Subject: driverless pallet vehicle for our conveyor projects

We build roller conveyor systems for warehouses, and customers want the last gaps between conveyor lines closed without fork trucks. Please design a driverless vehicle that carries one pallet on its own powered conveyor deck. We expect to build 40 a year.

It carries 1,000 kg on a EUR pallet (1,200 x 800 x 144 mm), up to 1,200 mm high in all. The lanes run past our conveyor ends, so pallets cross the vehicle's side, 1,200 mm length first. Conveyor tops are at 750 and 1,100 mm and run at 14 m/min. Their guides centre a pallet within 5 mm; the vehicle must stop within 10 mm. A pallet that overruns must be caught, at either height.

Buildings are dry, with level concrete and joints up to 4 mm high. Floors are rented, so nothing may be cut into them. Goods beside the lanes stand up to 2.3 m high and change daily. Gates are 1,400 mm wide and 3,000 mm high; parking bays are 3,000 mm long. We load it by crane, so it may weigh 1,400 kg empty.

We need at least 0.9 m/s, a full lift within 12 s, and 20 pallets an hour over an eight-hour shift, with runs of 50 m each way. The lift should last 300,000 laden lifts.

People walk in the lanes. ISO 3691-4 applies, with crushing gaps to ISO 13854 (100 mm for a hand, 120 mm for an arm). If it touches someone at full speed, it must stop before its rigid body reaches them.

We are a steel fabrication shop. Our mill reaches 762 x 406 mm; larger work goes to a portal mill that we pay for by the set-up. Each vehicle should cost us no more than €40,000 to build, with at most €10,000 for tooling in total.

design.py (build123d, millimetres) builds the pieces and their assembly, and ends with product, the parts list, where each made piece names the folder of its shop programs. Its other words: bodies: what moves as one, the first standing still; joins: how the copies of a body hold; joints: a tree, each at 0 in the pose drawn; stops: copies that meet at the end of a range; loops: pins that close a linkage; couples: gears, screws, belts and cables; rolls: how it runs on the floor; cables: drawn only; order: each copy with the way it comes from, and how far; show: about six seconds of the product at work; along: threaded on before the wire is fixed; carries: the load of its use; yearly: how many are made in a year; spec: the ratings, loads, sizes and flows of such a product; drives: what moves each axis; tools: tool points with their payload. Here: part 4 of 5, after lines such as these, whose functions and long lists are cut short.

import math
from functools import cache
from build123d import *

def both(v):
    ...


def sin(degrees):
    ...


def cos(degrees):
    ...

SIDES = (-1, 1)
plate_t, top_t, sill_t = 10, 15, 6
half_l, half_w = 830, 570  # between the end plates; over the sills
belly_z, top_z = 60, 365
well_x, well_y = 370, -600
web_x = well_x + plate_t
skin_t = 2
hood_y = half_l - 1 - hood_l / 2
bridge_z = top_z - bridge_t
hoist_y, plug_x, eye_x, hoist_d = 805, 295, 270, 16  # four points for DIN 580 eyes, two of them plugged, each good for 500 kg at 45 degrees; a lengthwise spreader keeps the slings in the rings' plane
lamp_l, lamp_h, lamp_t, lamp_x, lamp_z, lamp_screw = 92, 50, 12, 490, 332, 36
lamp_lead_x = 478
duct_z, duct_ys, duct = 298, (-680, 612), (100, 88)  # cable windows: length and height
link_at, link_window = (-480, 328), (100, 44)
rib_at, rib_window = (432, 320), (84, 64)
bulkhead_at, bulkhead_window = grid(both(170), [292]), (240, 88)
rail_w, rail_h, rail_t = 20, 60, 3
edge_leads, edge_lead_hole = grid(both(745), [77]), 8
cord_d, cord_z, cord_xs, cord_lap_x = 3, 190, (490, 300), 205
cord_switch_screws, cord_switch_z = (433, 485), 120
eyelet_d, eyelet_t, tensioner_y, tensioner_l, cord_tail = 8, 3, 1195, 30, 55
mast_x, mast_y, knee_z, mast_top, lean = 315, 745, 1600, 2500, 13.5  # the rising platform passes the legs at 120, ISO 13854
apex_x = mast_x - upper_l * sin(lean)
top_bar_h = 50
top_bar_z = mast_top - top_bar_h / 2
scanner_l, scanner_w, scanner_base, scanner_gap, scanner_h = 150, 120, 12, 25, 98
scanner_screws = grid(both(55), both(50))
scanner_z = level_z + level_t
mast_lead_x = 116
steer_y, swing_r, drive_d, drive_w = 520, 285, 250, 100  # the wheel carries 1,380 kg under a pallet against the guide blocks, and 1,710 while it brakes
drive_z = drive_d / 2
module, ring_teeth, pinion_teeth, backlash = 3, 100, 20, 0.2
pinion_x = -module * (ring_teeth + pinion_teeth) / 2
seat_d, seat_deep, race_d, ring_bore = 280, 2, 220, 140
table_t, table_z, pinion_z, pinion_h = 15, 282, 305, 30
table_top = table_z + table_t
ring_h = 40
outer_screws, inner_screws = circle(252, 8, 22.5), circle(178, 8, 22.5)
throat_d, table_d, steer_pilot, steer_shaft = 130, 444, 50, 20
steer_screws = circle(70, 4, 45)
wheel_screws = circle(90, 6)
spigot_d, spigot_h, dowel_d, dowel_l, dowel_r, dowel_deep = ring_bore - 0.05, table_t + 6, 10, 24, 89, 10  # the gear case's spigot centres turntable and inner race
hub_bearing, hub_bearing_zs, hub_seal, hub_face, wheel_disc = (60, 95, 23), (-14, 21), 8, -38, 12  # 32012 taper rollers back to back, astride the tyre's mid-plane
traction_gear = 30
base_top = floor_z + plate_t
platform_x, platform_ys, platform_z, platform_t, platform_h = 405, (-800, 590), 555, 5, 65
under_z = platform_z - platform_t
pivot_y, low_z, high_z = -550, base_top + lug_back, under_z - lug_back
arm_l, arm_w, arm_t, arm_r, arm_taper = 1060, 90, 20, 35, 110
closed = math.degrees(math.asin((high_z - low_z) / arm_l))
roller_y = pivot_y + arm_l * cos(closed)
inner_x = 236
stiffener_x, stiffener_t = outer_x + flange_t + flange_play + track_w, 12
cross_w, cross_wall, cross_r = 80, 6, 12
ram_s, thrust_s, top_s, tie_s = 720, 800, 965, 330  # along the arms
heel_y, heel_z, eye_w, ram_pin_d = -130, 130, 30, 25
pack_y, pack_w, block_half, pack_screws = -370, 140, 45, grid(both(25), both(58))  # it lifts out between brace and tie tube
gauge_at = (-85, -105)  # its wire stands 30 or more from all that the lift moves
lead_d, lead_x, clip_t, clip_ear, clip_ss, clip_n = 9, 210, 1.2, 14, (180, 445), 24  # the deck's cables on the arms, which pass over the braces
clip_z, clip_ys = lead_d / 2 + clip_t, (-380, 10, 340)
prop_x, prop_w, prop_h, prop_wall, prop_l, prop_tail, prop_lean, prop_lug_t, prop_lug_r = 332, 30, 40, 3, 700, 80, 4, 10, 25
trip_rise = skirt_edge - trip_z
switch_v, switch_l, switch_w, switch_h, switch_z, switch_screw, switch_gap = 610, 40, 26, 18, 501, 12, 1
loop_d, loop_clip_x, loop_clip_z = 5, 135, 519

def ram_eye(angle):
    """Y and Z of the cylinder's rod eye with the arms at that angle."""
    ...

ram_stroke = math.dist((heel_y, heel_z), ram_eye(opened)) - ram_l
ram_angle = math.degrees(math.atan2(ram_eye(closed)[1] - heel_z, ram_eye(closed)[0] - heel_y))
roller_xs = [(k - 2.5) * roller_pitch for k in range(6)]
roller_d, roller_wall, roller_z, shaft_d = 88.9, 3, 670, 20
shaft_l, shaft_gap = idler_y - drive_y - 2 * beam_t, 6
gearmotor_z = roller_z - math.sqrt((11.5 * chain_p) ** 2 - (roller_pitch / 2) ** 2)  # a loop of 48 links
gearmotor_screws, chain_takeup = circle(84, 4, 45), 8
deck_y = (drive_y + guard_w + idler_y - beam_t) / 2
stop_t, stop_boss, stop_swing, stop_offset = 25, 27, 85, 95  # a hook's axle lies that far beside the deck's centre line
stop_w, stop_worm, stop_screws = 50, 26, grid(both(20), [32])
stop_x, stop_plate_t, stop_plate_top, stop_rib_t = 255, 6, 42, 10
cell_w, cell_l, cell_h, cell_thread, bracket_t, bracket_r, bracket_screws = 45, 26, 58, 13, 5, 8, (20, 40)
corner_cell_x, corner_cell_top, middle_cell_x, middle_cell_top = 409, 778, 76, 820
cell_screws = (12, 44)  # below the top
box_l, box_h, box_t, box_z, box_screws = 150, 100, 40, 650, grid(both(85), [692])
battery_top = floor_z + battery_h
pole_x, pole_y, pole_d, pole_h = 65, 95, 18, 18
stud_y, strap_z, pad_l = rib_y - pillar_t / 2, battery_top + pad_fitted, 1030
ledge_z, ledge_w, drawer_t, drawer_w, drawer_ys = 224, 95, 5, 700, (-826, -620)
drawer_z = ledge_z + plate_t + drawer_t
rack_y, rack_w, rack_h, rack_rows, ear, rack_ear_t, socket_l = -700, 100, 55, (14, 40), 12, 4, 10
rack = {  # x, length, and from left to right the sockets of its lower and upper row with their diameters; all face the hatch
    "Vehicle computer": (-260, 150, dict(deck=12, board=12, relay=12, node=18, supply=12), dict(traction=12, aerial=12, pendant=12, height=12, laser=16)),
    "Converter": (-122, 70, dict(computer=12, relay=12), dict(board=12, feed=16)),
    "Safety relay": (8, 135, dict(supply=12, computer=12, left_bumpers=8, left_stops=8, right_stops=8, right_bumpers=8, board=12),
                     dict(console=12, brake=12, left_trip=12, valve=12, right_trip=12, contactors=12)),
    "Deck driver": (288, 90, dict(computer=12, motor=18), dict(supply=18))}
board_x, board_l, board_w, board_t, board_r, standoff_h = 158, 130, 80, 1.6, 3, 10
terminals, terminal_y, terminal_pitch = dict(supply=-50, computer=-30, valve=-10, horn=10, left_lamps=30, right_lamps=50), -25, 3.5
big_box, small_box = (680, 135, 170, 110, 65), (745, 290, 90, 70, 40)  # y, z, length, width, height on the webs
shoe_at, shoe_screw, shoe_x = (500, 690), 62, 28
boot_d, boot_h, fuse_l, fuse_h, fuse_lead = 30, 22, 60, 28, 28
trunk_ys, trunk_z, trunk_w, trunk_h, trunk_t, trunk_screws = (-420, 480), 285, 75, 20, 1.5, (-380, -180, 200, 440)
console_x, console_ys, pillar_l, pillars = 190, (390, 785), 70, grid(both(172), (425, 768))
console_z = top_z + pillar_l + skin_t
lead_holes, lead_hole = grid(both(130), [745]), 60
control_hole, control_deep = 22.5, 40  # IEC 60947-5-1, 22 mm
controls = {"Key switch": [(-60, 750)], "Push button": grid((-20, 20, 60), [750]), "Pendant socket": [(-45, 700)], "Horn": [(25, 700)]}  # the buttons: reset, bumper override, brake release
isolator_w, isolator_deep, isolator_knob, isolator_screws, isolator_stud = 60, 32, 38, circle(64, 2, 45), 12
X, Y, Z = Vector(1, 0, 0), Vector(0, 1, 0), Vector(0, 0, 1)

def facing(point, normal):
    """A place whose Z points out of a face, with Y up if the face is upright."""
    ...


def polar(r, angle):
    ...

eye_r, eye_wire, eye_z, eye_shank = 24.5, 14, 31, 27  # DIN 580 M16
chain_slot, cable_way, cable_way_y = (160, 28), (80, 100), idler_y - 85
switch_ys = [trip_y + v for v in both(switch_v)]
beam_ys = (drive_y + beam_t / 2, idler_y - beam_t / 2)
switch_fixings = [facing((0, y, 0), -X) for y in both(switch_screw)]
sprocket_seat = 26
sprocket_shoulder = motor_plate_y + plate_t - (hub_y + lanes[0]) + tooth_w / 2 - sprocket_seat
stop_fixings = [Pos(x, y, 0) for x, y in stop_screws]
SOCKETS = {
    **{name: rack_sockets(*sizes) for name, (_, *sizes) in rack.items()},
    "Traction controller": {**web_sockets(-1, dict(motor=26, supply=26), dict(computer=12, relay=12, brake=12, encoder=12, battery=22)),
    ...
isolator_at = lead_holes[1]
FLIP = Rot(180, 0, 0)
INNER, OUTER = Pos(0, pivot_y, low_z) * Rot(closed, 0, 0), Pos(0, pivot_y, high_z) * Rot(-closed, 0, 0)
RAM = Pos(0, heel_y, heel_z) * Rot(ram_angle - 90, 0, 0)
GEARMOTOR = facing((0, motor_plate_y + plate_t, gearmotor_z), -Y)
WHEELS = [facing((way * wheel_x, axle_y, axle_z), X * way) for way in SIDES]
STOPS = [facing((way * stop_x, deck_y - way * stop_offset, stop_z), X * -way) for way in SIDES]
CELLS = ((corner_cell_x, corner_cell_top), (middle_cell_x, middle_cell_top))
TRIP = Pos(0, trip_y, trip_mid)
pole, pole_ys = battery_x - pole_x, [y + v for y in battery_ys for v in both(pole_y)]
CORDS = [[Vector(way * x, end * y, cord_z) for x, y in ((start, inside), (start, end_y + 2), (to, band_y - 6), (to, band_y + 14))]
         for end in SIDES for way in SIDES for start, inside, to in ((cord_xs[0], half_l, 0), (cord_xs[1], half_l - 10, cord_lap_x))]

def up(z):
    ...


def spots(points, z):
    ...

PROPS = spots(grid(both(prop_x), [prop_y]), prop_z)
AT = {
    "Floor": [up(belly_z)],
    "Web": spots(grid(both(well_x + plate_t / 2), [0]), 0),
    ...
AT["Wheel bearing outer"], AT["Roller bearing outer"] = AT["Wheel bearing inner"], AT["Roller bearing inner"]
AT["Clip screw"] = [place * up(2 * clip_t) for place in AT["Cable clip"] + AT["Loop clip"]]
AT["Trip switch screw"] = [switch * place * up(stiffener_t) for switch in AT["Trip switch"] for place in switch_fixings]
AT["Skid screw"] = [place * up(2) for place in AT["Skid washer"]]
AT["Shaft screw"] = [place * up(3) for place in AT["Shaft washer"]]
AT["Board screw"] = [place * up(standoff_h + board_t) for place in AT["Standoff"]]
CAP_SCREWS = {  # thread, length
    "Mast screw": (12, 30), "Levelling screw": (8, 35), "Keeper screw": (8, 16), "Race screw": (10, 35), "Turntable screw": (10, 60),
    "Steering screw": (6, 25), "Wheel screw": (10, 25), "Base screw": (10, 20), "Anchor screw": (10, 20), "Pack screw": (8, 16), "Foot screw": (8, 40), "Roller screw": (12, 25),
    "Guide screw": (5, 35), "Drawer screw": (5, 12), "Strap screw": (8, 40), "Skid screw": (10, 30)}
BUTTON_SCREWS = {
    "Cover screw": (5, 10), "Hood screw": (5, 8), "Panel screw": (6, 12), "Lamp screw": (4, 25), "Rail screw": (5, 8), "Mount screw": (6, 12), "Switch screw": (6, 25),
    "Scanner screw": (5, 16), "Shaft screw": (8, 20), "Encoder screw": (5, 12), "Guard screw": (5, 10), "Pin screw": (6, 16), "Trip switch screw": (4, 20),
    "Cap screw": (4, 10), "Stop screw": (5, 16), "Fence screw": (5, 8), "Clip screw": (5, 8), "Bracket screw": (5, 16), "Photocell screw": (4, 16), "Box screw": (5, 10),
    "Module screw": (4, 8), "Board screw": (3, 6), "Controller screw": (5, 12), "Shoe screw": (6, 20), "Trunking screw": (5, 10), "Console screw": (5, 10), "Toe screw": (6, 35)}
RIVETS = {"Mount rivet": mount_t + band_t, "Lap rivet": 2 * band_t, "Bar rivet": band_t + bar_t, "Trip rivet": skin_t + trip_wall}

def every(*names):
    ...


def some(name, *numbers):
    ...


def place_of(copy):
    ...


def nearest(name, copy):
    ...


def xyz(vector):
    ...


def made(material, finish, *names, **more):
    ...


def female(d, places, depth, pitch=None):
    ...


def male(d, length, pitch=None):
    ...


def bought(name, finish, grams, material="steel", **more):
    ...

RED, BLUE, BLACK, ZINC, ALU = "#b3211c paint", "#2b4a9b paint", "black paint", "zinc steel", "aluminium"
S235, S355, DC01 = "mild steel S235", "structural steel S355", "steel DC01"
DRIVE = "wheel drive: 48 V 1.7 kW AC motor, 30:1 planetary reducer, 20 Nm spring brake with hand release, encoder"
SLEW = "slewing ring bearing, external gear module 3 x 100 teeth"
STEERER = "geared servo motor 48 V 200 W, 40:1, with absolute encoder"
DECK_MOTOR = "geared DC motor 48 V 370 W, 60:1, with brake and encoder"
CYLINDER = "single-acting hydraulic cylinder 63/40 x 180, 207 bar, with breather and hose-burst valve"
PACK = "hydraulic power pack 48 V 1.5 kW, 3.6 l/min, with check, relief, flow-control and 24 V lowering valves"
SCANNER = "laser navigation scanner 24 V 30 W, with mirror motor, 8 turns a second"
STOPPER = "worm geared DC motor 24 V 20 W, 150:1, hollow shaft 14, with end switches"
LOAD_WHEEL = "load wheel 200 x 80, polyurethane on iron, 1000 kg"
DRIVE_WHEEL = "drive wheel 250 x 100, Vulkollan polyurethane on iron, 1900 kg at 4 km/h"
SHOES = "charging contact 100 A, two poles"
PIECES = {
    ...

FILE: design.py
    **made(S235, RED, "Turntable"),
    **made(DC01, "dark grey paint", "Drive cap", "Idler cap"),
    **made(S235, ZINC, "Keeper plate", "Chain fence", "Drawer", "Roller tube"),
    **made(S355, ZINC, "Sprocket hub", "Idler hub", "Corner bracket", "Middle bracket"),
    **made("free-cutting steel 11SMnPb30", ZINC, "Axle spacer", "Shaft spacer"),
    **made("hardened shaft steel", "steel", "Wheel axle", "Roller shaft"),
    **made("alloy steel 42CrMo4", "blackened steel", "Pivot pin", "Stub pin", "Centre pin", "Runner pin", "Cylinder pin", "Runner", "Steering pinion"),
    **made("aluminium 6063-T6", ALU, "Drive beam", "Idler beam"),
    **made("aluminium 6063-T6", ALU, "Edge rail", "Rim strip", "End trip bar", "Side trip bar"),
    **made("aluminium 6061-T6", ALU, "Beam foot", "Levelling plate"),
    **made("aluminium 5052-H32", "#e3bd2d paint", "Bumper bar"),
    **made("PC", "clear", "Bumper bow", "Bumper front"),
    **made("acetal (POM)", "#c9c6d6 plastic", "Guide block"),
    **made("acetal (POM)", "black plastic", "Skid"),
    **made("FR4", "green", "IO board"),
    "Slot strip": bought("snap-in slot cover strip 20 mm", "#f0d264 plastic", 50, "PVC", flexible=True),
    "Cover pull": bought("snap-in recessed pull 72 x 38", "#3a1512 plastic", 12, "PP", flexible=True),
    "Stop collar": bought("emergency stop collar 60 mm", "yellow plastic", 5, "PVC"),
    "Stop button": bought("emergency stop button 22 mm, two NC contacts, 24 V 3 A", "red plastic", 60, "PA6", threads=male(22, 20, 1)),
    "Button nut": bought("ring nut M22 x 1", "black plastic", 3, "PA6", threads=female(22, [up(6)], 6, 1)),
    "Lamp": bought("amber LED indicator lamp 24 V 3 W", "#ffb020 plastic", 70, "PC"),
    "Hoist plug": bought("blanking screw M16 with 54 mm head", ZINC, 175, threads=male(hoist_d, top_t)),
    "Lifting eye": bought("eye bolt DIN 580 M16", ZINC, 280, threads=male(hoist_d, eye_shank)),
    "Eye chain": bought("plastic barrier chain 5 mm", "white plastic", 45, "HDPE"),
    "Safety edge": bought("pressure-sensitive safety edge 24 V, self-adhesive, 1600 long", "#4a4040 rubber", 1900, "rubber EPDM"),
    "Cord stop": bought("adjustable cord stop 3 mm, with grub screw", ALU, 3, "aluminium"),
    "Cord eyelet": bought("press-in cord eyelet 4 x 8, polished", "chrome", 8, "brass"),
    "Cord tensioner": bought("cord tensioner 3 mm", ALU, 6, "aluminium"),
    "Cord switch": bought("light slack-cord switch, shut from 4 N, open under 2 N, two contacts, 24 V 3 A", "yellow paint", 400, "zinc",
                          threads=female(6, [facing((x, 0, 0), -Y) for x in both((cord_switch_screws[1] - cord_switch_screws[0]) / 2)], 17)),
    "Aerial": bought("stub aerial 2.4 GHz", "black plastic", 25, "ABS", threads=male(10, 8, 1)),
    "Scanner base": bought(SCANNER, ALU, 550, "aluminium", threads=female(5, [place * FLIP for place in spots(scanner_screws, 0)], 10)),
    "Scanner housing": bought(SCANNER, "#6f86c8 paint", 2300, "aluminium"),
    "Scanner head": bought(SCANNER, "#20202a plastic", 300, "PC"),
    "Load wheel": bought(LOAD_WHEEL, "dark grey paint", 5800, "cast iron"),
    "Load tyre": bought(LOAD_WHEEL, "#9a5a28 rubber", 950, "TPU"),
    "Drive wheel": bought(DRIVE_WHEEL, "dark grey paint", 7500, "cast iron"),
    "Drive tyre": bought(DRIVE_WHEEL, "#9a5a28 rubber", 2100, "TPU"),
    "Outer race": bought(SLEW, "blackened steel", 8900, threads=female(10, spots(outer_screws, bridge_z + seat_deep - pinion_z), 22)),
    "Inner race": bought(SLEW, "blackened steel", 7100),
    "Steering gearmotor": bought(STEERER, BLACK, 5200, threads=female(6, spots(steer_screws, 0), 14)),
    "Steering shaft": bought(STEERER, "steel", 350, threads=female(8, [up(pinion_z - table_z + pinion_h - 0.5)], 19)),
    "Shaft washer": bought("shaft end washer 8.4 x 32 x 3", ZINC, 17),
    "Steering key": bought("parallel key DIN 6885 6 x 6", "steel", 7),
    "Gear case": bought(DRIVE, "dark grey paint", 13400, "cast iron", threads=female(10, [facing((x, table_z - drive_z, z), Y) for x, z in inner_screws], 20)),
    "Drive hub": bought(DRIVE, "steel", 4700, threads=female(10, [place * FLIP for place in spots(wheel_screws, hub_face)], 15)),
    "Hub bearing": bought(DRIVE, "steel", 600),
    "Hub seal": bought(DRIVE, "black rubber", 60, "rubber NBR"),
    "Traction motor": bought(DRIVE, BLACK, 12500),
    "Traction rotor": bought(DRIVE, "steel", 4500),
    "Traction brake": bought(DRIVE, ZINC, 2400),
    "Traction encoder": bought(DRIVE, "black plastic", 120, "PA6"),
    "Bush": bought("wrapped bronze bush 22 x 25 x 20, PTFE lined", "bronze", 17, "phosphor bronze"),
    "Runner bush": bought("wrapped bronze bush 22 x 25 x 30, PTFE lined", "bronze", 26, "phosphor bronze"),
    "Eye bush": bought("wrapped steel bush 25 x 28 x 30, PTFE lined", "bronze", 28),
    "Stop bush": bought("wrapped steel bush 40 x 44 x 20, PTFE lined", "bronze", 40),
    "Stop buffer": bought("conical rubber buffer 50 x 20, 600 N/mm, stud M10", "black rubber", 65, "rubber NBR", threads=male(10, 18)),
    "Pivot circlip": bought("circlip DIN 471 22 x 1.2", "blackened steel", 2, "spring steel", flexible=True),
    "Cylinder circlip": bought("circlip DIN 471 25 x 1.2", "blackened steel", 2, "spring steel", flexible=True),
    "Cylinder barrel": bought(CYLINDER, BLACK, 5200),
    "Cylinder rod": bought(CYLINDER, "chrome", 3500),
    "Valve block": bought(PACK, ALU, 5500, "aluminium"),
    "Pump motor": bought(PACK, BLACK, 8500),
    "Oil tank": bought(PACK, "#d8c77a plastic", 2900, "HDPE"),
    "Height encoder": bought("draw-wire encoder 24 V, 1 m", ALU, 450, "aluminium"),
    "Trip switch": bought("inductive safety switch 24 V, two channels, for series wiring, on within 2 mm, surely off from 4 mm", "yellow plastic", 45, "PBT-GF30",
                          threads=female(4, switch_fixings, 10)),
    "Trip corner": bought("knock-in corner for square tube 20 x 1.5", "#c4c4c8 plastic", 25, "PA6"),
    "Trip glide": bought("push-in glide 24 x 14 for a 6 mm hole", "black plastic", 1, "PA6", flexible=True),
    "Hanger screw": bought("shoulder screw 6 x 6, M5, low head", "blackened steel", 4, threads=male(5, platform_t)),
    "Roller chain": bought("roller chain 10B-1, 34 links", "blackened steel", 510),
    "Motor chain": bought("roller chain 10B-1, 48 links", "blackened steel", 720),
    "Motor sprocket": bought("sprocket 10B-1, 16 teeth, bore 25 with keyway", "blackened steel", 520),
    "Deck gearmotor": bought(DECK_MOTOR, BLUE, 9000, threads=female(8, spots(gearmotor_screws, 0), 16)),
    "Deck shaft": bought(DECK_MOTOR, "steel", 450, threads=female(8, [up(sprocket_shoulder + sprocket_seat - 0.5)], 19)),
    "Deck key": bought("parallel key DIN 6885 8 x 7", "steel", 9),
    "Stop gearmotor": bought(STOPPER, BLACK, 1400, "aluminium", threads=female(5, stop_fixings, 12)),
    "Stop hub": bought(STOPPER, "steel", 180),
    "Stop circlip": bought("circlip DIN 471 40 x 1.75", "blackened steel", 6, "spring steel", flexible=True),
    **{f"{name} trim": bought(f"rubber grommet for a window {size[0]} x {size[1]}", "black rubber", sum(size) // 15, "rubber EPDM")
       for name, size in (("Duct", duct), ("Link", link_window), ("Rib", rib_window), ("Bulkhead", bulkhead_window), ("Platform", cable_way))},
    "Lead grommet": bought(f"rubber grommet {lead_hole} mm", "black rubber", 12, "rubber EPDM"),
    "Sill grommet": bought(f"rubber grommet {edge_lead_hole} mm", "black rubber", 1, "rubber EPDM"),
    "Throat grommet": bought(f"rubber membrane grommet {throat_d} mm", "black rubber", 35, "rubber EPDM"),
    "Long pad": bought(f"self-adhesive foam strip 25 x 5 x {pad_l}", "black rubber", 20, "foam"),
    "Short pad": bought("self-adhesive foam strip 25 x 5 x 200", "black rubber", 4, "foam"),
    "Wire anchor": bought("wire anchor M5 for a draw-wire encoder", "steel", 8, threads=male(5, platform_t)),
    "Mast gland": {"bought": "GLAND M16"},
    "Cable clip": bought("cable clamp 9 mm, cushioned P-clip", "black plastic", 4, "PA6"),
    "Loop clip": bought("cable clamp 5 mm, cushioned P-clip", "black plastic", 3, "PA6"),
    "Trunking": bought("cable trunking 75 x 20, 900 long", "grey plastic", 210, "PVC"),
    "Trunking lid": bought("snap-on lid for cable trunking 75 x 20, 900 long", "grey plastic", 160, "PVC", flexible=True),
    "Pole boot": bought("insulating boot for an 18 mm battery pole", "black rubber", 14, "rubber EPDM"),
    "Pole fuse": bought("covered battery pole clamp with fuse 200 A 58 V", "black plastic", 110, "PA6-GF30 V0"),
    "Console pillar": bought("hexagon spacer M5 x 70, male and female", ZINC, 45, threads=male(5, 10) + female(5, [up(pillar_l)], 12)),
    **{name: bought(text, finish, grams, "PA6", threads=male(22, 20, 1)) for name, text, finish, grams in (
        ("Key switch", "key switch 22 mm, off, automatic, manual, 60 V 3 A", "black plastic", 60), ("Push button", "lit push button 22 mm, 24 V 3 A", "#dfe6d8 plastic", 30),
        ("Pendant socket", "panel socket 22 mm, 8 poles, 24 V 2 A", "black plastic", 30), ("Horn", "panel sounder 22 mm, 24 V 40 mA, 100 dB at 1 m", "black plastic", 60))},
    "Isolator": bought("battery isolator 250 A 80 V, lockable", "red plastic", 280, "PA6-GF30 V0", threads=female(5, spots(isolator_screws, 0), 12)),
    "Photocell": bought("photoelectric sensor 24 V 1 W", "#22262a plastic", 110, "ABS",
                        threads=female(4, [facing((way * cell_w / 2, 0, -v), X * way) for way in SIDES for v in cell_screws], cell_thread)),
    "Junction box": bought("CAN input and output node 24 V, with two reversing motor outputs of 3 A", "#d6cfd0 plastic", 500, "PC"),
    "Battery": bought("sealed AGM lead-acid battery GC2, 6 V 220 Ah", "#3c4a3f plastic", 30000, "PP"),
    "Vehicle computer": bought("vehicle computer 24 V 15 W with CAN and radio", ALU, 1200, "aluminium"),
    "Converter": bought("DC converter 48 V to 24 V 10 A, fused", ALU, 600, "aluminium"),
    "Safety relay": bought("two-channel safety relay 24 V for three separate loops, with reset and mode inputs, and an override input for the bumper loop alone", "yellow plastic", 550, "PA6"),
    "Deck driver": bought("motor driver 48 V 25 A with brake output", ALU, 600, "aluminium"),
    "Traction controller": bought("AC motor controller 48 V 150 A with separately fed brake output", "black plastic", 1900, "aluminium"),
    "Steering controller": bought("servo driver 48 V 20 A", "black plastic", 450, "aluminium"),
    "Contactor box": bought("contactor unit 48 V 200 A: main, pump and charge contactors, branch fuses, negative bar", "grey plastic", 2200, "PA6-GF30 V0"),
    "Main fuse": bought("covered fuse holder with fuse 160 A 80 V", "black plastic", 350, "PA6-GF30 V0"),
    "Shoe carrier": bought(SHOES, "black plastic", 220, "PA6"),
    "Charging shoe": bought(SHOES, "copper", 270, "copper"),
    **{name: {"bought": "BEARING 6205"} for name in ("Wheel bearing inner", "Wheel bearing outer")},
    **{name: {"bought": "BEARING 6204"} for name in ("Roller bearing inner", "Roller bearing outer")},
    # Screws are set with medium threadlocker, which is not listed among the joins
    **{name: {"bought": f"ISO4762 M{d}x{length}", "finish": ZINC} for name, (d, length) in CAP_SCREWS.items()},
    **{name: {"bought": f"ISO7380 M{d}x{length}", "finish": ZINC} for name, (d, length) in BUTTON_SCREWS.items()},
    **{name: {"bought": f"RIVET 4x{length}"} for name, length in RIVETS.items()},
    "Gearmotor screw": {"bought": "ISO4017 M8x20", "finish": ZINC},  # a spanner reaches it behind the sprocket
    "Dowel": {"bought": f"ISO2338 {dowel_d}x{dowel_l}"},
    "Levelling nut": {"bought": "ISO4032 M8"},
    "Toe nut": {"bought": "ISO4032 M6"},
    "Skid washer": {"bought": "ISO7089 M10"},
    "Standoff": {"bought": f"STANDOFF M3x{standoff_h}"},
}

BODIES = {
    "chassis": every("Floor"),
    "turntable": every("Inner race", "Turntable", "Dowel", "Turntable screw", "Steering gearmotor", "Steering screw", "Gear case", "Hub seal", "Hub bearing",
                       "Traction motor", "Traction brake", "Traction encoder") + some("Steering peg", 2, 3),
    "steering pinion": every("Steering shaft", "Steering key", "Steering pinion") + ["Shaft washer-1", "Shaft screw-1"],
    "drive wheel": every("Drive hub", "Drive wheel", "Drive tyre", "Wheel screw"),
    "traction rotor": every("Traction rotor"),
    **{f"{side} wheel": [f"Load wheel-{k}", f"Load tyre-{k}", *some("Wheel bearing outer", 2 * k - 1, 2 * k)] for k, side in ((1, "left"), (2, "right"))},
    "inner arms": every("Inner arm", "Cross tube", "Brace tube", "Rod lug", "Arm boss", "Centre pin", "Runner pin") + some("Bush", 1, 2, 7, 8)
    + some("Pivot boss", 1, 2) + some("Runner", 1, 2) + some("Runner bush", 1, 2)
    + some("Pivot circlip", 9, 10, 11, 12) + ["Cylinder pin-2", "Cylinder circlip-2", "Pin screw-2"] + some("Cable clip", 1, 2, 3, 4) + some("Clip screw", 1, 2, 3, 4),
    "outer arms": every("Outer arm", "Tie tube", "Lower tie") + some("Bush", 3, 4, 5, 6, 9, 10) + some("Pivot boss", 3, 4) + some("Runner", 3, 4) + some("Runner bush", 3, 4)
    + some("Stub pin", 1, 2) + some("Pivot circlip", 5, 6) + some("Cable clip", 5, 6) + some("Clip screw", 5, 6),
    "barrel": ["Cylinder barrel-1", "Eye bush-1"],
    "rod": ["Cylinder rod-1", "Eye bush-2"],
    "left prop": ["Service prop-1"],
    "right prop": ["Service prop-2"],
    "platform": every("Platform", "Stiffener", "Motor plate", "Motor gusset", "Chain guard", "Guard screw", "Hanger screw", "Loop clip", "Trip switch", "Trip switch screw", "Drive beam",
                      "Idler beam", "Drive cap", "Idler cap", "Cap screw", "Slot strip", "Beam foot", "Foot screw", "Toe screw", "Toe nut", "Roller bearing inner", "Shaft spacer", "Roller shaft",
                      "Roller screw", "Roller chain", "Motor chain", "Deck gearmotor", "Gearmotor screw", "Stop gearmotor", "Stop screw", "Corner bracket",
                      "Middle bracket", "Bracket screw", "Photocell", "Photocell screw", "Guide block", "Guide screw", "Junction box", "Box screw", "Chain fence", "Fence screw",
                      "Stop rib", "Stop plate", "Stop housing", "Stop bush", "Platform trim", "Wire anchor") + some("Cable clip", 7, 8, 9) + some("Clip screw", *range(7, 12))
    + some("Track", 3, 4) + some("Pivot lug", 5, 6, 7, 8) + some("Pivot pin", 3, 4) + some("Pivot circlip", 3, 4),
    "trip frame": every("End trip bar", "Side trip bar", "Trip corner", "Trip hanger", "Trip flag", "Trip pan", "Trip rivet", "Trip glide"),
    "deck sprocket": every("Deck shaft", "Deck key", "Motor sprocket") + ["Shaft washer-2", "Shaft screw-2"],
    **{f"roller {k}": [f"Sprocket hub-{k}", f"Roller tube-{k}", f"Idler hub-{k}", *some("Roller bearing outer", 2 * k - 1, 2 * k)] for k in range(1, 7)},
    **{f"{side} stop": [f"Stop {part}-{k}" for part in ("hub", "axle", "arm", "buffer", "circlip")] for k, side in ((1, "left"), (2, "right"))},
    "scanner head": every("Scanner head"),
}


def to_one(kind, base, others):
    return [[base, other, kind] for other in others]


def one_each(kind, firsts, seconds):
    """Joins each of the seconds to the first in whose share of the list it stands."""
    return [[firsts[k * len(firsts) // len(seconds)], other, kind] for k, other in enumerate(seconds)]


# Steel is MIG-welded.
JOINS = [
    *to_one("weld", "Floor-1", every("Web", "Bulkhead", "End plate", "Bay rib", "Sill", "Wheel cheek", "Battery stop")),
    *[[web, other, "weld"] for web in every("Web") for other in every("Bulkhead", "End plate", "Top plate", "Bridge")],
    *one_each("weld", some("Web", 2, 1), every("Bay rib")),
    *one_each("weld", some("Web", 2, 1), every("Ledge")),
    *one_each("weld", some("Bay rib", 4, 3, 1, 2), every("Battery stop")),
    *to_one("weld", "Top plate-1", some("Post", 1, 3) + ["End plate-1"]),
    *to_one("weld", "Bridge-1", some("Post", 2, 4) + ["End plate-2", "Gear guard-1", "Steering peg-1"]),
    *to_one("weld", "Turntable-1", some("Steering peg", 2, 3)),
    *one_each("weld", some("Mast foot", 2, 1), every("Lower leg")),
    *one_each("weld", every("Lower leg"), every("Upper leg")),
    *to_one("weld", "Crossbar-1", every("Lower leg")),
    *to_one("weld", "Top bar-1", every("Upper leg")),
    *to_one("weld", "Mast cap-1", every("Upper leg")),
    *to_one("weld", "Lift base-1", some("Track", 1, 2) + some("Pivot lug", 1, 2, 3, 4) + every("Sleeper", "Heel lug", "Prop lug")),
    *to_one("weld", "Sleeper-1", every("Heel lug")),
    *[[tube, arm, "weld"] for tube in every("Cross tube", "Brace tube") for arm in every("Inner arm")],
    *one_each("weld", every("Inner arm"), every("Arm boss")),
    *to_one("weld", "Cross tube-1", every("Rod lug")),
    *[[tube, arm, "weld"] for tube in every("Tie tube", "Lower tie") for arm in every("Outer arm")],
    *one_each("weld", every("Inner arm", "Outer arm"), every("Pivot boss")),
    *to_one("weld", "Platform-1", some("Track", 3, 4) + some("Pivot lug", 5, 6, 7, 8) + every("Stiffener", "Motor plate", "Motor gusset")),
    *to_one("weld", "Motor plate-1", every("Stiffener", "Motor gusset")),
    *one_each("weld", every("Stiffener"), some("Track", 3, 4)),
    *to_one("weld", "Platform-1", every("Stop rib", "Stop plate", "Stop housing")),
    *one_each("weld", every("Stop rib") * 2, every("Stop plate", "Stop housing")),
    *one_each("weld", every("Stop plate"), every("Stop housing")),
    *one_each("weld", every("Stop axle"), every("Stop arm")),
    *one_each("weld", every("Roller tube"), every("Sprocket hub")),
    *one_each("weld", every("Roller tube"), every("Idler hub")),
    *one_each("press", every("Inner arm") + every("Outer arm") * 2 + every("Pivot boss"), every("Bush")),
    *one_each("press", every("Runner"), every("Runner bush")),
    *one_each("press", every("Cylinder barrel", "Cylinder rod"), every("Eye bush")),
    *one_each("press", every("Stop housing"), every("Stop bush")),
    *one_each("press", every("End trip bar"), every("Trip corner")),
    *one_each("press", every("Side trip bar") * 2, every("Trip corner")),
    *one_each("press", every("End plate"), every("Cord eyelet")),
    *[[nearest("Battery", copy), copy, kind] for name, kind in (("Pole boot", "press"), ("Pole fuse", "clamp")) for copy in every(name)],
    *one_each("press", every("Load wheel"), every("Wheel bearing outer")),
    *one_each("press", [hub for pair_ in zip(every("Sprocket hub"), every("Idler hub")) for hub in pair_], every("Roller bearing outer")),
    *one_each("press", every("Roller shaft"), every("Shaft spacer")),
    ["Gear case-1", "Dowel-1", "press"],
    *to_one("press", "Drawer-1", every("Standoff")),
    *one_each("snap", every("Pivot pin", "Stub pin", "Centre pin", "Runner pin"), every("Pivot circlip")),
    *one_each("snap", every("End trip bar"), every("Trip glide")),
    *one_each("snap", every("Trunking"), every("Trunking lid")),
    *one_each("glue", every("Side cover"), every("Rim strip")),
    *one_each("snap", every("Cylinder pin"), every("Cylinder circlip")),
    *one_each("snap", every("Side cover"), every("Cover pull")),
    *one_each("glue", every("Edge rail"), every("Safety edge")),
    *one_each("snap", every("Drive beam", "Idler beam"), every("Slot strip")),
    *one_each("snap", every("Stop axle"), every("Stop circlip")),
    *one_each("snap", every("Web"), every("Duct trim")),
    *one_each("snap", every("Web"), every("Link trim")),
    *one_each("snap", some("Bay rib", 3, 2), every("Rib trim")),
    *to_one("snap", "Bulkhead-1", every("Bulkhead trim")),
    *to_one("snap", "Bridge-1", every("Lead grommet", "Throat grommet")),
    *one_each("snap", every("Sill"), every("Sill grommet")),
    *to_one("snap", "Platform-1", every("Platform trim")),
    *one_each("glue", every("Web", "Battery strap"), every("Long pad")),
    *one_each("glue", every("Battery stop"), every("Short pad")),
    *one_each("stake", every("Bumper bow"), every("Mount rivet")),
    *one_each("stake", every("Bumper front"), every("Lap rivet")),
    *one_each("stake", every("Trip hanger"), some("Trip rivet", *range(1, 17))),
    *one_each("stake", every("Trip flag", "Trip pan"), some("Trip rivet", *range(17, 27))),
    *to_one("linked", "Eye chain-1", every("Lifting eye")),
]


def hinge(name, on, moves, at, axis, **more):
    return {"name": name, "type": "hinge", "on": on, "moves": moves, "at": xyz(at), "axis": xyz(axis), **more}


def slide(name, on, moves, at, axis, travel, **more):
    return {"name": name, "type": "slide", "on": on, "moves": moves, "at": xyz(at), "axis": xyz(axis), "range": [0, travel], **more}


centre = (0, (pivot_y + roller_y) / 2, (low_z + high_z) / 2)
JOINTS = [
    hinge("steering", "chassis", "turntable", (0, steer_y, table_top + ring_h / 2), Z, range=[-90, 90]),
    hinge("steering pinion", "turntable", "steering pinion", (pinion_x, steer_y, table_z), Z),
    hinge("traction", "turntable", "drive wheel", (0, steer_y, drive_z), X),
    hinge("traction rotor", "turntable", "traction rotor", (150, steer_y, drive_z), X),
    *[hinge(f"{side} wheel", "chassis", f"{side} wheel", wheel.position, X) for side, wheel in zip(("left", "right"), WHEELS)],
    hinge("cylinder heel", "chassis", "barrel", (0, heel_y, heel_z), X),
    slide("lift", "barrel", "rod", (RAM * up(200)).position, (0, cos(ram_angle), sin(ram_angle)), round(ram_stroke, 1)),  # 400 mm at the deck
    hinge("lower pivot", "chassis", "inner arms", (0, pivot_y, low_z), X),
    hinge("scissor centre", "inner arms", "outer arms", centre, X),
    hinge("upper pivot", "outer arms", "platform", (0, pivot_y, high_z), X),
    slide("trip frame", "platform", "trip frame", TRIP.position, Z, trip_rise, holds_by="hand"),  # a hand or foot beneath lifts it, and it falls back by its weight
    *[hinge(f"{side} prop", "chassis", f"{side} prop", prop.position, X, range=[0, 90 + prop_lean], after={"lift": round(ram_stroke, 1)}, holds_by="hand") for side, prop in zip(("left", "right"), PROPS)],
    hinge("rollers", "platform", "deck sprocket", GEARMOTOR.position, Y),
    *[hinge(f"roller {k + 1}", "platform", f"roller {k + 1}", (x, deck_y, roller_z), Y) for k, x in enumerate(roller_xs)],
    *[hinge(f"{side} stop", "platform", f"{side} stop", stop.position, X * -way, range=[0, stop_swing]) for side, stop, way in zip(("left", "right"), STOPS, SIDES)],
    hinge("scanner", "chassis", "scanner head", (0, mast_y, scanner_z + scanner_base + scanner_gap / 2), Z),
]
LOOPS = [
    {"between": ["rod", "inner arms"], "at": xyz((0, *ram_eye(closed))), "axis": xyz(X)},
    {"between": ["chassis", "outer arms"], "type": "slot", "at": xyz((0, roller_y, low_z)), "axis": xyz(X), "along": xyz(Y)},
    {"between": ["platform", "inner arms"], "type": "slot", "at": xyz((0, roller_y, high_z)), "axis": xyz(X), "along": xyz(Y)},
]
COUPLES = [
    {"follows": "steering pinion", "drive": "steering", "ratio": ring_teeth / pinion_teeth, "between": ["Steering pinion-1", "Outer race-1"]},
    {"follows": "traction rotor", "drive": "traction", "ratio": traction_gear, "between": ["Traction rotor-1", "Drive hub-1"], "unit": True},
    *[{"follows": f"roller {k}", "drive": "rollers", "between": ["Motor sprocket-1", f"Sprocket hub-{k}"], "belt": "Motor chain-1"} for k in (3, 4)],
    *[{"follows": f"roller {k}", "drive": f"roller {by}", "between": [f"Sprocket hub-{by}", f"Sprocket hub-{k}"], "belt": f"Roller chain-{loop}"}
      for k, by, loop in ((2, 3, 2), (1, 2, 1), (5, 4, 3), (6, 5, 4))],
]
DRIVES = [
    {"joint": "traction", "by": ["Traction motor-1", "Traction rotor-1"], "rated": 194, "peak": 340, "speed": 460, "brake": True},  # 7.05 Nm at 2,300 rpm x 30 x 0.92; 1 m/s
    {"joint": "steering", "by": ["Steering gearmotor-1", "Steering shaft-1"], "rated": 190, "peak": 380, "speed": 45},  # 1.27 Nm at 1,500 rpm x 200 x 0.75
    {"joint": "lift", "by": ["Cylinder barrel-1", "Cylinder rod-1"], "rated": 56000, "peak": 64000, "speed": 19, "brake": True},  # 63 bore at 180 and 207 bar; the shut lowering valve is its brake
    {"joint": "rollers", "by": ["Deck gearmotor-1", "Deck shaft-1"], "rated": 62, "peak": 120, "speed": 300, "brake": True},  # 1.18 Nm at 3,000 rpm x 60 x 0.88; 14 m/min
    *[{"joint": f"{side} stop", "by": [f"Stop gearmotor-{k}", f"Stop hub-{k}"], "rated": 4, "peak": 8, "speed": 120}  # 0.064 Nm at 3,000 rpm x 150 x 0.42
      for k, side in ((1, "left"), (2, "right"))],
    {"joint": "scanner", "by": ["Scanner housing-1", "Scanner head-1"], "rated": 0.05, "peak": 0.1, "speed": 2880},
]


def lead(d, finish, *corners):
    """A cable along straight runs, with bends of 3.3 diameters; a body's name among the corners holds for those that follow it."""
    body, points = "chassis", []
    for corner in corners:
        if isinstance(corner, str):
            body = corner
        else:
            points.append((body, Vector(corner)))
    runs = [(b - a).normalized() for (_, a), (_, b) in zip(points, points[1:])]
    through = [(*points[0], runs[0])]
    for (body, at), before, after in zip(points[1:], runs, runs[1:]):
        back = max(3.3 * d * math.tan(math.radians(before.get_angle(after)) / 2), 1)
        through += [(body, at - before * back, before), (body, at + after * back, after)]
    return {"d": d, "finish": finish, "through": [[body, xyz(at), xyz(way)] for body, at, way in through + [(*points[-1], runs[-1])]]}


def on_side(way, *corners):
    return [corner if isinstance(corner, str) else (way * corner[0], *corner[1:]) for corner in corners]


def at_end(way, *corners):
    return [(x, way * y, z) for x, y, z in corners]


def plug(name, key, out=0):
    """The tip of a module's socket, and a point that far out from it."""
    at = AT[name][0] * SOCKETS[name][key][0]
    return [tuple((at * up(socket_l + v)).position) for v in sorted({0, out})]


def patch(d, finish, one, other, out):
    """Between two modules, in the gutter behind the hatch."""
    return lead(d, finish, *plug(*one, out), *plug(*other, out)[::-1])


def over_rack(name, key, d, z):
    """From a socket behind the hatch, up and back over the modules; once unplugged it lets the drawer out beneath it."""
    tip, (x, y, low) = plug(name, key, 3.3 * d + 1)
    return [tip, (x, y, low), (x, y, z), (x, rack_y - 25, z)]


def terminal(key, z, pair=0):
    """From a plug on the IO board, up to that Z; pair picks which two of its four poles."""
    return [(board_x + terminals[key] + pair * terminal_pitch, rack_y + terminal_y, v) for v in (drawer_z - drawer_t + standoff_h + board_t, z)]


lane_x = well_x - trunk_h / 2


def along_well(way, x, z, lane):
    """Through the bulkhead's window at that X and Z, and through the trunking at the height lane."""
    return on_side(way, (x, -630, z), (x, -585, z), (lane_x, trunk_ys[0] - 30, lane), (lane_x, trunk_ys[1] + 15, lane))


def to_console(lane, x, y, z):
    """From the left trunking up through the bridge at that X and Y, to the height z."""
    return [(-290, 640, lane), (x, y, lane + 10), (x, y, z)]


def up_scissors(way, z, inward=0, below=0):
    """A lead crosses the centre and the upper pivot along their axes, where the lift twists it and never pulls."""
    def on(frame, x, s, n):
        return tuple((frame * Pos(way * (x - inward), s, n - below)).position)
    beside, over, under = inner_x - clip_z, clip_n + clip_ear + below, -cross_w / 2 - clip_z
    return [*on_side(way, (228 - inward - below, -635, z), (228 - inward - below, -570, z), (228 - inward, -562, 225)),
            "inner arms", on(INNER, beside, 140, over), on(INNER, beside, clip_ss[1] + 20, over),
            on(INNER, inner_x - 17, arm_l / 2, 0), "outer arms", on(OUTER, 150, arm_l / 2, 0), on(OUTER, 165, 450, under),
            on(OUTER, lead_x, tie_s + 45, under), on(OUTER, lead_x, 120, under), on(OUTER, lead_x, 0, 0), "platform", (way * (140 - inward), pivot_y - below, high_z)]


def spiral(x, y, z, down):
    """From the gear case up through the slewing ring, once round under the console and down through the bridge. The turn lies loose:
    a metre of free length winds and unwinds with the steering, 90 degrees a metre at full lock."""
    turn = [(polar(r, angle).X, steer_y + 15 + polar(r, angle).Y, z) for r, angle in ((80, 140), (100, 85), (114, 35), (120, -10), (120, -55), (120, -100), (130, -145), (145, -190))]
    return ["chassis", (x, steer_y + y, z), *turn, *[(lead_holes[0][0] + down[0], lead_holes[0][1] + down[1], v) for v in (z, down[2])]]


def beside_switch(y, way):
    """A trip switch's socket on that side of it."""
    return [(stiffener_x + stiffener_t + switch_w / 2, y + way * (switch_l / 2 + socket_l + v), switch_z) for v in (0, 10)]


def button_end(y):
    return [(499.5, y, 292.5), (468, y, 261)]


POWER, SIGNAL, LOOP = "black rubber", "grey plastic", "yellow plastic"
pole_z, pole_end = battery_top + pole_h / 2, pole_ys[-1] + pole_d / 2
port = (RAM * Pos(52, 0, 68)).position

loop_x, loop_z, loop_y = stiffener_x + stiffener_t + switch_w / 2, loop_clip_z + clip_ear, platform_ys[0] + platform_t + clip_t + loop_d / 2
studs, stud_z = [isolator_at[0] + x for x in both(isolator_stud)], console_z - skin_t - isolator_deep - socket_l
control_z = console_z - control_deep + 8
COMPUTER, RELAY, TRACTION, CONTACTORS = "Vehicle computer", "Safety relay", "Traction controller", "Contactor box"

# Rails
#   48 V battery: eight 6 V blocks in series, 220 Ah, with a 200 A fuse at each end of the link across the well; through the 160 A main fuse and the console's isolator
#     to the contactor box. The charging shoes are live only while its charge contactor is shut.
#   48 V switched, 150 A peak: main contactor to the traction controller (80 A), steering controller (12 A) and deck driver (20 A); pump contactor to the pump motor (50 A).
#   24 V, 10 A: converter, fed ahead of the contactor and turned on by the key, to the computer, safety relay and IO board; the computer's leads carry 24 V and CAN onward.
#   24 V safe, 8 A: from the safety relay to the contactors' coils, the traction brake's output, and by way of the computer and the deck's lead to the load stops' motor outputs.
# Loads and inputs
#   traction motor, its brake and its encoder: traction controller, three leads through the slewing ring. Steering motor and encoder: steering controller, one hybrid lead.
#   traction and steering commands: CAN from the computer to the traction controller, and on to the steering controller, which ends the bus.
#   deck motor, brake and encoder: deck driver, one hybrid lead up the right scissor. Junction box: computer, up the left scissor.
#   laser, aerial, height encoder and pendant: computer, which also commands the pump and charge contactors through the safety relay's leads.
#   stop buttons: a two-channel loop of their own on the safety relay, which nothing overrides (ISO 13850). It drops the contactors, the load stops' supply and the lowering valve,
#     and cuts the traction brake's coil on its DC side.
#   cord switches and side edges: a second two-channel loop, on inputs of its own, which drops the same outputs.
#   trip switches: in series in a third two-channel loop, up the left scissor and down the right; it drops the lowering valve with no software between.
#   key, reset, bumper override and brake release: safety relay, one lead. After a stop only reset closes it again; the other two work while held, with the key at manual
#     and the stop buttons' loop shut. The override mutes the bumper loop alone, and the pendant then drives at 0.1 m/s.
# Each lead is drawn as one round cable, whatever its cores, and without its plugs and the ties that hold it every 200 mm
CABLES = [
    # Battery and power
    *[lead(10, POWER, (x, a + pole_d / 2, pole_z), (x, b - pole_d / 2, pole_z)) for x in both(pole) for a, b in zip(pole_ys[1::2], pole_ys[2::2])],
    lead(10, POWER, *[(x, pole_ys[0] + fuse_lead, battery_top + fuse_h / 2) for x in both(pole - boot_d / 2)]),
    lead(10, "red rubber", (pole, pole_end, pole_z), (pole, 545, pole_z), (478, 605, 328), *plug("Main fuse", "battery", 48)[::-1]),
    lead(10, "red rubber", *plug("Main fuse", "isolator", 34), (462, 640, 326), (340, 640, 326), (studs[1], isolator_at[1], 312), (studs[1], isolator_at[1], stud_z)),
    lead(10, "red rubber", (studs[0], isolator_at[1], stud_z), (studs[0], isolator_at[1], 298), (200, 705, 298), (335, 626, 312), (436, 626, 312), *plug(CONTACTORS, "battery", 45)[::-1]),
    lead(10, POWER, (-pole, pole_end, pole_z), (-pole, 545, pole_z), (-465, 610, 326), (-442, 744, 320), *plug(TRACTION, "battery", 40)[::-1]),
    lead(16, POWER, *plug(CONTACTORS, "supply"), (400, 646, 284), (308, 646, 284), (250, 800, 300), (-250, 800, 300), (-275, 648, 300), (-400, 648, 290), *plug(TRACTION, "supply")),
    *[lead(10, colour, (shoe_at[0] + x, shoe_at[1], belly_z + 20), (shoe_at[0] + x + 23, shoe_at[1], z), (web_x + big_box[4], shoe_at[1], z))
      for x, z, colour in ((-shoe_x, 145, "red rubber"), (shoe_x, 175, POWER))],
    lead(14, POWER, *plug(CONTACTORS, "pump", 70), (lane_x, 569, 268), (lane_x, trunk_ys[1] + 15, 260), (lane_x, -524, 260), (-100, -524, 276), (-100, pack_y, 276), (-100, pack_y, 226)),
    lead(8, POWER, *over_rack("Deck driver", "supply", 8, 333), *along_well(1, 280, 308, 274), (lane_x, 590, 284), (431, 590, 284), *plug(CONTACTORS, "deck", 30)[::-1]),
    lead(7, POWER, *over_rack("Converter", "feed", 7, 333), (200, -690, 333), *along_well(1, 268, 314, 283), (lane_x, 590, 293), (445, 590, 293), *plug(CONTACTORS, "converter", 30)[::-1]),
    lead(5, LOOP, *over_rack(RELAY, "contactors", 5, 326), (190, -670, 326), *along_well(1, 256, 320, 291), (lane_x, 590, 301), (458, 590, 301), (450, 690, 236), *plug(CONTACTORS, "relay", 20)[::-1]),
    lead(8, POWER, *plug(TRACTION, "steering", 80), *plug("Steering controller", "supply", 105)[::-1]),
    lead(6, SIGNAL, *plug(TRACTION, "bus", 65), *plug("Steering controller", "bus", 90)[::-1]),
    # Drawer
    patch(5, SIGNAL, ("Converter", "computer"), (COMPUTER, "supply"), 17),
    patch(4, SIGNAL, ("Converter", "relay"), (RELAY, "supply"), 17),
    patch(5, LOOP, (RELAY, "computer"), (COMPUTER, "relay"), 26),
    patch(4, SIGNAL, (COMPUTER, "deck"), ("Deck driver", "computer"), 40),
    lead(4, SIGNAL, *plug(COMPUTER, "board", 33), (100, -792, 253), (128, -775, 276), *terminal("computer", 276)[::-1]),
    lead(5, SIGNAL, *plug("Converter", "board", 32), (108, -791, 283), *terminal("supply", 283)[::-1]),
    lead(5, SIGNAL, *terminal("valve", 298), (148, -779, 298), *plug(RELAY, "board", 20)[::-1]),
    lead(6, SIGNAL, *over_rack(COMPUTER, "traction", 6, 320), *along_well(-1, 280, 308, 289), (-lane_x, 590, 289), (-431, 590, 289), *plug(TRACTION, "computer", 30)[::-1]),
    lead(5, LOOP, *over_rack(RELAY, "brake", 5, 319), (-190, -690, 319), (-245, -665, 313), *along_well(-1, 270, 320, 297), (-lane_x, 590, 297), (-443, 590, 297), *plug(TRACTION, "relay", 30)[::-1]),
    # Console
    lead(7, LOOP, *over_rack(RELAY, "console", 7, 326), (-190, -695, 326), *along_well(-1, 248, 304, 264), *to_console(264, -112, 752, control_z), (-69.5, 750, control_z)),
    *[lead(5, LOOP, (x - 30.5, y, control_z), (x - 9.5, y, control_z)) for x, y in controls["Push button"]],
    lead(5, SIGNAL, *over_rack(COMPUTER, "pendant", 5, 313), *along_well(-1, 259, 308, 273), *to_console(273, -114, 736, control_z), (-54.5, 700, control_z)),
    lead(4, SIGNAL, *terminal("horn", 287), (130, -665, 287), (90, -665, 299), (-150, -665, 299), (-205, -640, 304), *along_well(-1, 246, 314, 281), *to_console(281, -122, 728, control_z - 15), (-60, 678, 392), (15.5, 700, control_z)),
    # Through the slewing ring
    lead(14, "orange rubber", "turntable", (140, steer_y, drive_z + 108), (85, steer_y, 240), (28, steer_y, 298), *spiral(17, 0, 385, (-4, 4, 292)), (-195, 742, 292), (-252, 728, 320), (-310, 620, 316), *plug(TRACTION, "motor", 110)[::-1]),
    lead(9, "orange rubber", "turntable", (pinion_x + 50, steer_y, table_z - 120), (-98, steer_y, table_z - 120), (-98, steer_y, 205), (-28, steer_y, 290),
         *spiral(0, -20, 398, (-20, 2, 328)), (-230, 690, 331), (-340, 636, 329), (-402, 630, 322), *plug("Steering controller", "motor", 8)[::-1]),
    *[lead(5, SIGNAL, "turntable", (x, steer_y, drive_z + out), (x, steer_y, 225), (225, steer_y + way * 45, 256), (130, steer_y + way * 22, 256), (80, steer_y + way * 18, 254), (32, steer_y + way * 19, 295),
           *spiral(*rise), (-190, 775 + 5 * way, 338), (-290 - 4 * way, 740 + 4 * way, 339), (-330 - 4 * way, 604, z + 3), (-400, 604, z), (-448, 604, z), (-446, y, 240), *plug(TRACTION, key, 18)[::-1])
      for key, x, out, way, rise, y, z in (("brake", 240, 74, -1, (24, -20, 407, (-10, 21, 336)), 662, 330), ("encoder", 262, 34, 1, (22, 20, 414, (6, 21, 336)), 694, 336))],
    # Lift
    lead(12, POWER, (0, pack_y + block_half + 16, base_top + 110), (0, -265, base_top + 110), (130, -190, 185), "barrel", (130, port.Y, port.Z), port),  # hydraulic hose
    lead(5, SIGNAL, *over_rack(RELAY, "valve", 5, 313), (80, -640, 313), (80, -560, 305), (0, pack_y - 25, 305), (0, pack_y - 25, base_top + 195)),
    lead(5, SIGNAL, *over_rack(COMPUTER, "height", 5, 313), (-180, -645, 306), (-180, -600, 300), (-180, -320, 275), (-190, -270, 175), (-190, -50, 165), (gauge_at[0], -30, 114), (gauge_at[0], gauge_at[1] + 39, 114)),
    lead(lead_d, "orange rubber", *over_rack("Deck driver", "motor", lead_d, 314), (260, -690, 308), *up_scissors(1, 300), (140, -450, gearmotor_z), (53, -450, gearmotor_z)),
    lead(lead_d, SIGNAL, *over_rack(COMPUTER, "node", lead_d, 323)[:-1], *up_scissors(-1, 323), (-150, -480, 535), (-lead_x, -440, under_z - clip_z), (-lead_x, 400, under_z - clip_z),
         (0, 410, 541), (0, 455, 541), (0, 515, 565), (0, 598, 565), (0, 598, box_z - box_h / 2)),
    # Trip loop
    *[cable for way, key in zip(SIDES, ("left_trip", "right_trip")) for cable in (
        lead(loop_d, LOOP, *over_rack(RELAY, key, loop_d, 313), (way * 170, -680, 313), *up_scissors(way, 313, 12, 10),
             *on_side(way, (130, -480, 528), (lead_x - 11, -420, 536), (lead_x - 11, 574, 536), (loop_x, 574, 536), *beside_switch(switch_ys[1], 1)[::-1])),
        lead(loop_d, LOOP, "platform", *on_side(way, *beside_switch(switch_ys[1], -1), (loop_x, 420, 540), (loop_x, -630, 540), *beside_switch(switch_ys[0], 1)[::-1])))],
    lead(loop_d, LOOP, "platform", *[corner for way in SIDES for corner in on_side(way, *beside_switch(switch_ys[0], -1), (loop_x, -782, loop_z), (250, loop_y, loop_z))[::-way]]),
    # Deck
    *[lead(5, SIGNAL, "platform", (x, 598, box_z - box_h / 2), (x, 598, 565), (x, 520, 565), (way * 385, 440, 560), (way * 385, deck_y + 160, 560), *over,
           *[tuple((stop * Pos(0, stop_worm, -z)).position) for z in (385 - stop_x, stop_w + 7 + socket_l)])
      for way, x, stop, over in zip(SIDES, both(55), STOPS, ([], [(385, deck_y - 50, 560)]))],
    *[lead(4, POWER, *on_side(way, "platform", *start, (x - bracket_t - cell_w / 2, 590, top + 12 - cell_h), (x - bracket_t - cell_w / 2, beam_ys[1] + cell_l / 2 + 6, top + 12 - cell_h)))
      for way in SIDES for (x, top), start in zip(CELLS, ([(box_l / 2, 586, box_z), (corner_cell_x - 25, 586, box_z)], [(middle_cell_x - 25, 586, box_z + box_h / 2)]))],
    # Mast
    *[lead(d, POWER, *start, *on_side(way, (335, 600, 264), (mast_x, mast_y, 264), (mast_x, mast_y, knee_z)), *top) for d, way, start, top in (
        (7, 1, over_rack(COMPUTER, "laser", 7, 345) + [(180, -660, 345)] + along_well(1, 244, 328, 308),
         [(mast_lead_x, mast_y, mast_top - 60), (mast_lead_x, mast_y, scanner_z + 87), (scanner_l / 2 + 8, mast_y, scanner_z + 87)]),
        (4, -1, over_rack(COMPUTER, "aerial", 4, 311) + along_well(-1, 270, 298, 256),
         [(-apex_x - 6, mast_y, top_bar_z), (0, mast_y, top_bar_z), (0, mast_y, mast_top - top_bar_h + 8)]))],
    # Lamps
    *[cable for way, key, z, x in ((-1, "left_lamps", 305, 272), (1, "right_lamps", 324, 272)) for cable in (
        lead(5, SIGNAL, *terminal(key, z, way), *on_side(way, (335, -712, z), (lamp_lead_x - 20, -712, 330), (lamp_lead_x, -780, lamp_z), (lamp_lead_x, -half_l - 5, lamp_z))),
        lead(5, SIGNAL, *terminal(key, 339, -way), (way * 230, -650, 339), *along_well(way, x, 329, 305 if way < 0 else 299),
             *on_side(way, (lane_x, 590, 309), (494, 590, 309), (490, 660, 342), (lamp_lead_x, 790, lamp_z), (lamp_lead_x, half_l + 5, lamp_z))))],
    # Stop loop: relay, near button, far button, across, and back on the other side
    *[lead(4, LOOP, *over_rack(RELAY, key, 4, 299), (way * 120, -700, 299), *on_side(way, (350, -697, 299), (420, -697, 262), *button_end(-hood_y - 4)[::-1]))
      for way, key in zip(SIDES, ("left_stops", "right_stops"))],
    lead(4, LOOP, *[corner for way in SIDES for corner in on_side(way, *button_end(hood_y - 4), (470, 640, 262), (380, 636, 262), (340, 640, 274), (340, 818, 274))[::-way]]),
    *[lead(4, LOOP, *on_side(way, *button_end(-hood_y + 4), (420, -689, 262), (345, -660, 305), (281, -660, 331)), *along_well(way, 281, 331, lane),
           *on_side(way, (lane_x, 584, lane), (500, 584, lane), (500, 660, 250), (450, hood_y + 4, 250), button_end(hood_y + 4)[0]))
      for way, lane in zip(SIDES, (313, 316))],
    # Bumper loop: relay, near cord switch, side edge, far cord switch, across, and back on the other side
    *[lead(4, LOOP, *over_rack(RELAY, key, 4, 299), (way * 100, -712, 299), *on_side(way, (350, -712, 299), (437, -720, 280), (437, -812, 275), (437, -812, cord_switch_z + 92)))
      for way, key in zip(SIDES, ("left_bumpers", "right_bumpers"))],
    *[lead(4, LOOP, *on_side(way, *at_end(end, (481, 812, cord_switch_z + 92), (481, 812, 240), (545, 800, 240), (540, *edge_leads[1]), (half_w + rail_t, *edge_leads[1]))))
      for way in SIDES for end in SIDES],
    lead(4, LOOP, *[corner for way in SIDES for corner in on_side(way, (437, 812, cord_switch_z + 92), (437, 812, 245), (475, 790, 235), (480, 642, 249), (420, 629, 269), (336, 633, 263), (336, 812, 263))[::-way]]),
    # Bumper cords: each is set to about 12 N, and a hit flattens the band and slackens them. The band's give is no joint here
    *[lead(cord_d, "#e8dcd2 plastic", *corners) for corners in CORDS],
    *[lead(cord_d, "#e8dcd2 plastic", *[(place * Pos(0, y, z)).position for y, z in ((-2, tensioner_l), (-8, tensioner_l + 16), (-cord_tail, tensioner_l + 24))]) for place in AT["Cord tensioner"]],
    lead(1, "steel", (*gauge_at, base_top + 72), "platform", (*gauge_at, under_z - 14)),  # the height encoder's wire, which its drum pays out
]


def put(names, way=None, travel=60):
    return {"put": names, **({"from": xyz(way), "travel": travel} if way else {})}


def by_path(names, *moves):
    return {"put": names, "path": [xyz(move) for move in moves]}


def axial(names, travel=60, way=1):
    """Steps that bring these copies in along their own Z, one step for each direction."""
    steps = {}
    for copy in names:
        steps.setdefault(tuple(v + 0 for v in xyz(Plane(place_of(copy)).z_dir * way)), []).append(copy)
    return [put(group, direction, travel) for direction, group in steps.items()]


def outward(names, axis=X, travel=60, way=1):
    """Two steps: the copies on the minus side come from there, the others from the plus side."""
    minus = [copy for copy in names if (place_of(copy).position.dot(axis) or Plane(place_of(copy)).x_dir.X) < 0]
    return [put(group, axis * side * way, travel) for side, group in zip(SIDES, (minus, [copy for copy in names if copy not in minus])) if group]


def group(name, *steps):
    return {"group": name, "steps": list(steps)}


def pinned(name, numbers, circlips, travel=65):
    """Pins go in from the head's side, and their circlips from the other."""
    return [*axial(some(name, *numbers), travel, -1), *axial(some("Pivot circlip", *circlips), 10)]


def hung(*hangers):
    """Hangers on their bar, and their rivets."""
    return [put(some("Trip hanger", *hangers), -Z, 70), put(some("Trip rivet", *[2 * k - j for k in hangers for j in (1, 0)]), -Z, 20)]


def roller_steps(k):
    ends = (2 * k - 1, 2 * k)
    return group(f"roller {k}", put([f"Roller tube-{k}"]), put([f"Sprocket hub-{k}"], -Y), put([f"Idler hub-{k}"], Y),
                 *axial(some("Roller bearing outer", *ends) + some("Roller bearing inner", *ends), 30, -1),
                 put([f"Roller shaft-{k}"], Y, shaft_l + 20), *axial(some("Shaft spacer", *ends), 20))


def bumper_steps(k, way):
    pairs = (2 * k - 1, 2 * k)
    share = lambda name: every(name)[(k - 1) * len(AT[name]) // 2:k * len(AT[name]) // 2]
    return [put(some("Bumper mount", *pairs), way), *axial(share("Mount screw")), put(some("Bumper bow", *pairs), Z, 300), *axial(share("Mount rivet")),
            put([f"Bumper front-{k}"], way), *axial(share("Lap rivet")), put(some("Bumper bar", *pairs), way), *axial(share("Bar rivet"))]


ORDER = [
    # Chassis weldment
    put(["Floor-1"]), put(every("Web"), Z, 320), put(["Bulkhead-1"], Z, 320), put(every("Ledge", "Wheel cheek"), Z, 320), put(every("Bay rib"), Z, 320), put(every("Battery stop"), Z, 320),
    *outward(every("Sill")), *outward(every("End plate"), Y), put(["Top plate-1"], Z),
    group("bridge", put(["Bridge-1"]), put(["Gear guard-1", "Steering peg-1"], -Z)), put(["@bridge"], Z, 100), put(every("Post"), Z),
    *axial(every("Duct trim", "Link trim", "Rib trim", "Bulkhead trim", "Lead grommet", "Sill grommet", "Throat grommet"), 25),
    put(every("Skid"), -Z), *axial(every("Skid washer")), *axial(every("Skid screw")),
    # Load wheels
    *[step for k, way in ((1, -X), (2, X)) for step in (
        group(f"wheel {k}", put([f"Load wheel-{k}", f"Load tyre-{k}"]), *axial(some("Wheel bearing outer", 2 * k - 1, 2 * k) + some("Wheel bearing inner", 2 * k - 1, 2 * k), 30)),
        put([f"@wheel {k}"], Z, 400), put(some("Axle spacer", 2 * k - 1, 2 * k), Z, 300), put([f"Wheel axle-{k}"], way, 230), put([f"Keeper plate-{k}"], Z, 300))],
    *axial(every("Keeper screw")),
    # Steered drive, built on the bench and lifted in through the floor
    group("drive",
          put(every("Gear case", "Drive hub", "Hub seal", "Hub bearing", "Traction motor", "Traction rotor", "Traction brake", "Traction encoder")),
          put(every("Drive wheel", "Drive tyre"), -X, 170), *axial(every("Wheel screw")), put(["Dowel-1"], Z), put(["Turntable-1"], Z), put(some("Steering peg", 2, 3), Z),
          put(every("Steering gearmotor", "Steering shaft"), -Z, 80), *axial(every("Steering screw")), put(every("Inner race", "Outer race"), Z, 80),
          *axial(every("Turntable screw"), 80), by_path(["Steering key-1"], X * 5, Z * 60), put(["Steering pinion-1"], Z), put(["Shaft washer-1"], Z), put(["Shaft screw-1"], Z)),
    put(["@drive"], -Z, 400), *axial(every("Race screw")),
    # Electrics
    *axial(every("Traction controller", "Steering controller", "Contactor box", "Main fuse"), 10), *axial(every("Controller screw")),
    put(every("Shoe carrier", "Charging shoe"), -Z), *axial(every("Shoe screw")),
    *axial(every("Cord eyelet"), 20), put(every("Cord switch"), Z, 300), *axial(every("Switch screw")),
    group("drawer", put(["Drawer-1"]), put(every("Standoff"), -Z), put(every("IO board", *rack), Z), *axial(every("Module screw", "Board screw"))),
    put(["@drawer"], -Y, 260), *axial(every("Drawer screw"), 160),
    *axial(some("Long pad", 1, 2) + every("Short pad"), 10), *[put(some("Battery", k, k + 4), Z, 320) for k in range(1, 5)], put(every("Pole fuse", "Pole boot"), Z),
    *[group(f"strap {k}", put([f"Battery strap-{k}"]), put([f"Long pad-{k + 2}"], -Z)) for k in (1, 2)], put(["@strap 1", "@strap 2"], Z, 100), *axial(every("Strap screw")),
    group("console", put(["Console-1"]), put(every(*controls), Z), *axial(some("Button nut", *range(5, 11))), put(["Isolator-1"], -Z, 120), *axial(some("Console screw", 5, 6))),
    *axial(every("Console pillar"), 20), put(["@console"], Z, 150), *axial(some("Console screw", 1, 2, 3, 4)),
    # Lift
    group("inner arms", put(["Cross tube-1"]), put(every("Rod lug"), (0, -cos(closed), -sin(closed))), put(["Inner arm-1"], -X), put(["Cross tube-2", *every("Brace tube")], X),
          put(["Inner arm-2"], X), *axial(every("Arm boss") + some("Pivot boss", 1, 2)), *axial(some("Bush", 1, 2), 30, -1), *axial(some("Bush", 7, 8), 30),
          *axial(some("Cable clip", 1, 2, 3, 4)), *axial(some("Clip screw", 1, 2, 3, 4))),
    group("outer arms", put(["Outer arm-1"]), put(every("Tie tube", "Lower tie"), X), put(["Outer arm-2"], X), *axial(some("Pivot boss", 3, 4), 60, -1),
          *axial(some("Bush", 3, 4, 5, 6)), *axial(some("Bush", 9, 10), 30, -1), *axial(some("Cable clip", 5, 6)), *axial(some("Clip screw", 5, 6))),
    *[group(f"runner {k}", put([f"Runner-{k}"]), *axial([f"Runner bush-{k}"])) for k in range(1, 5)],
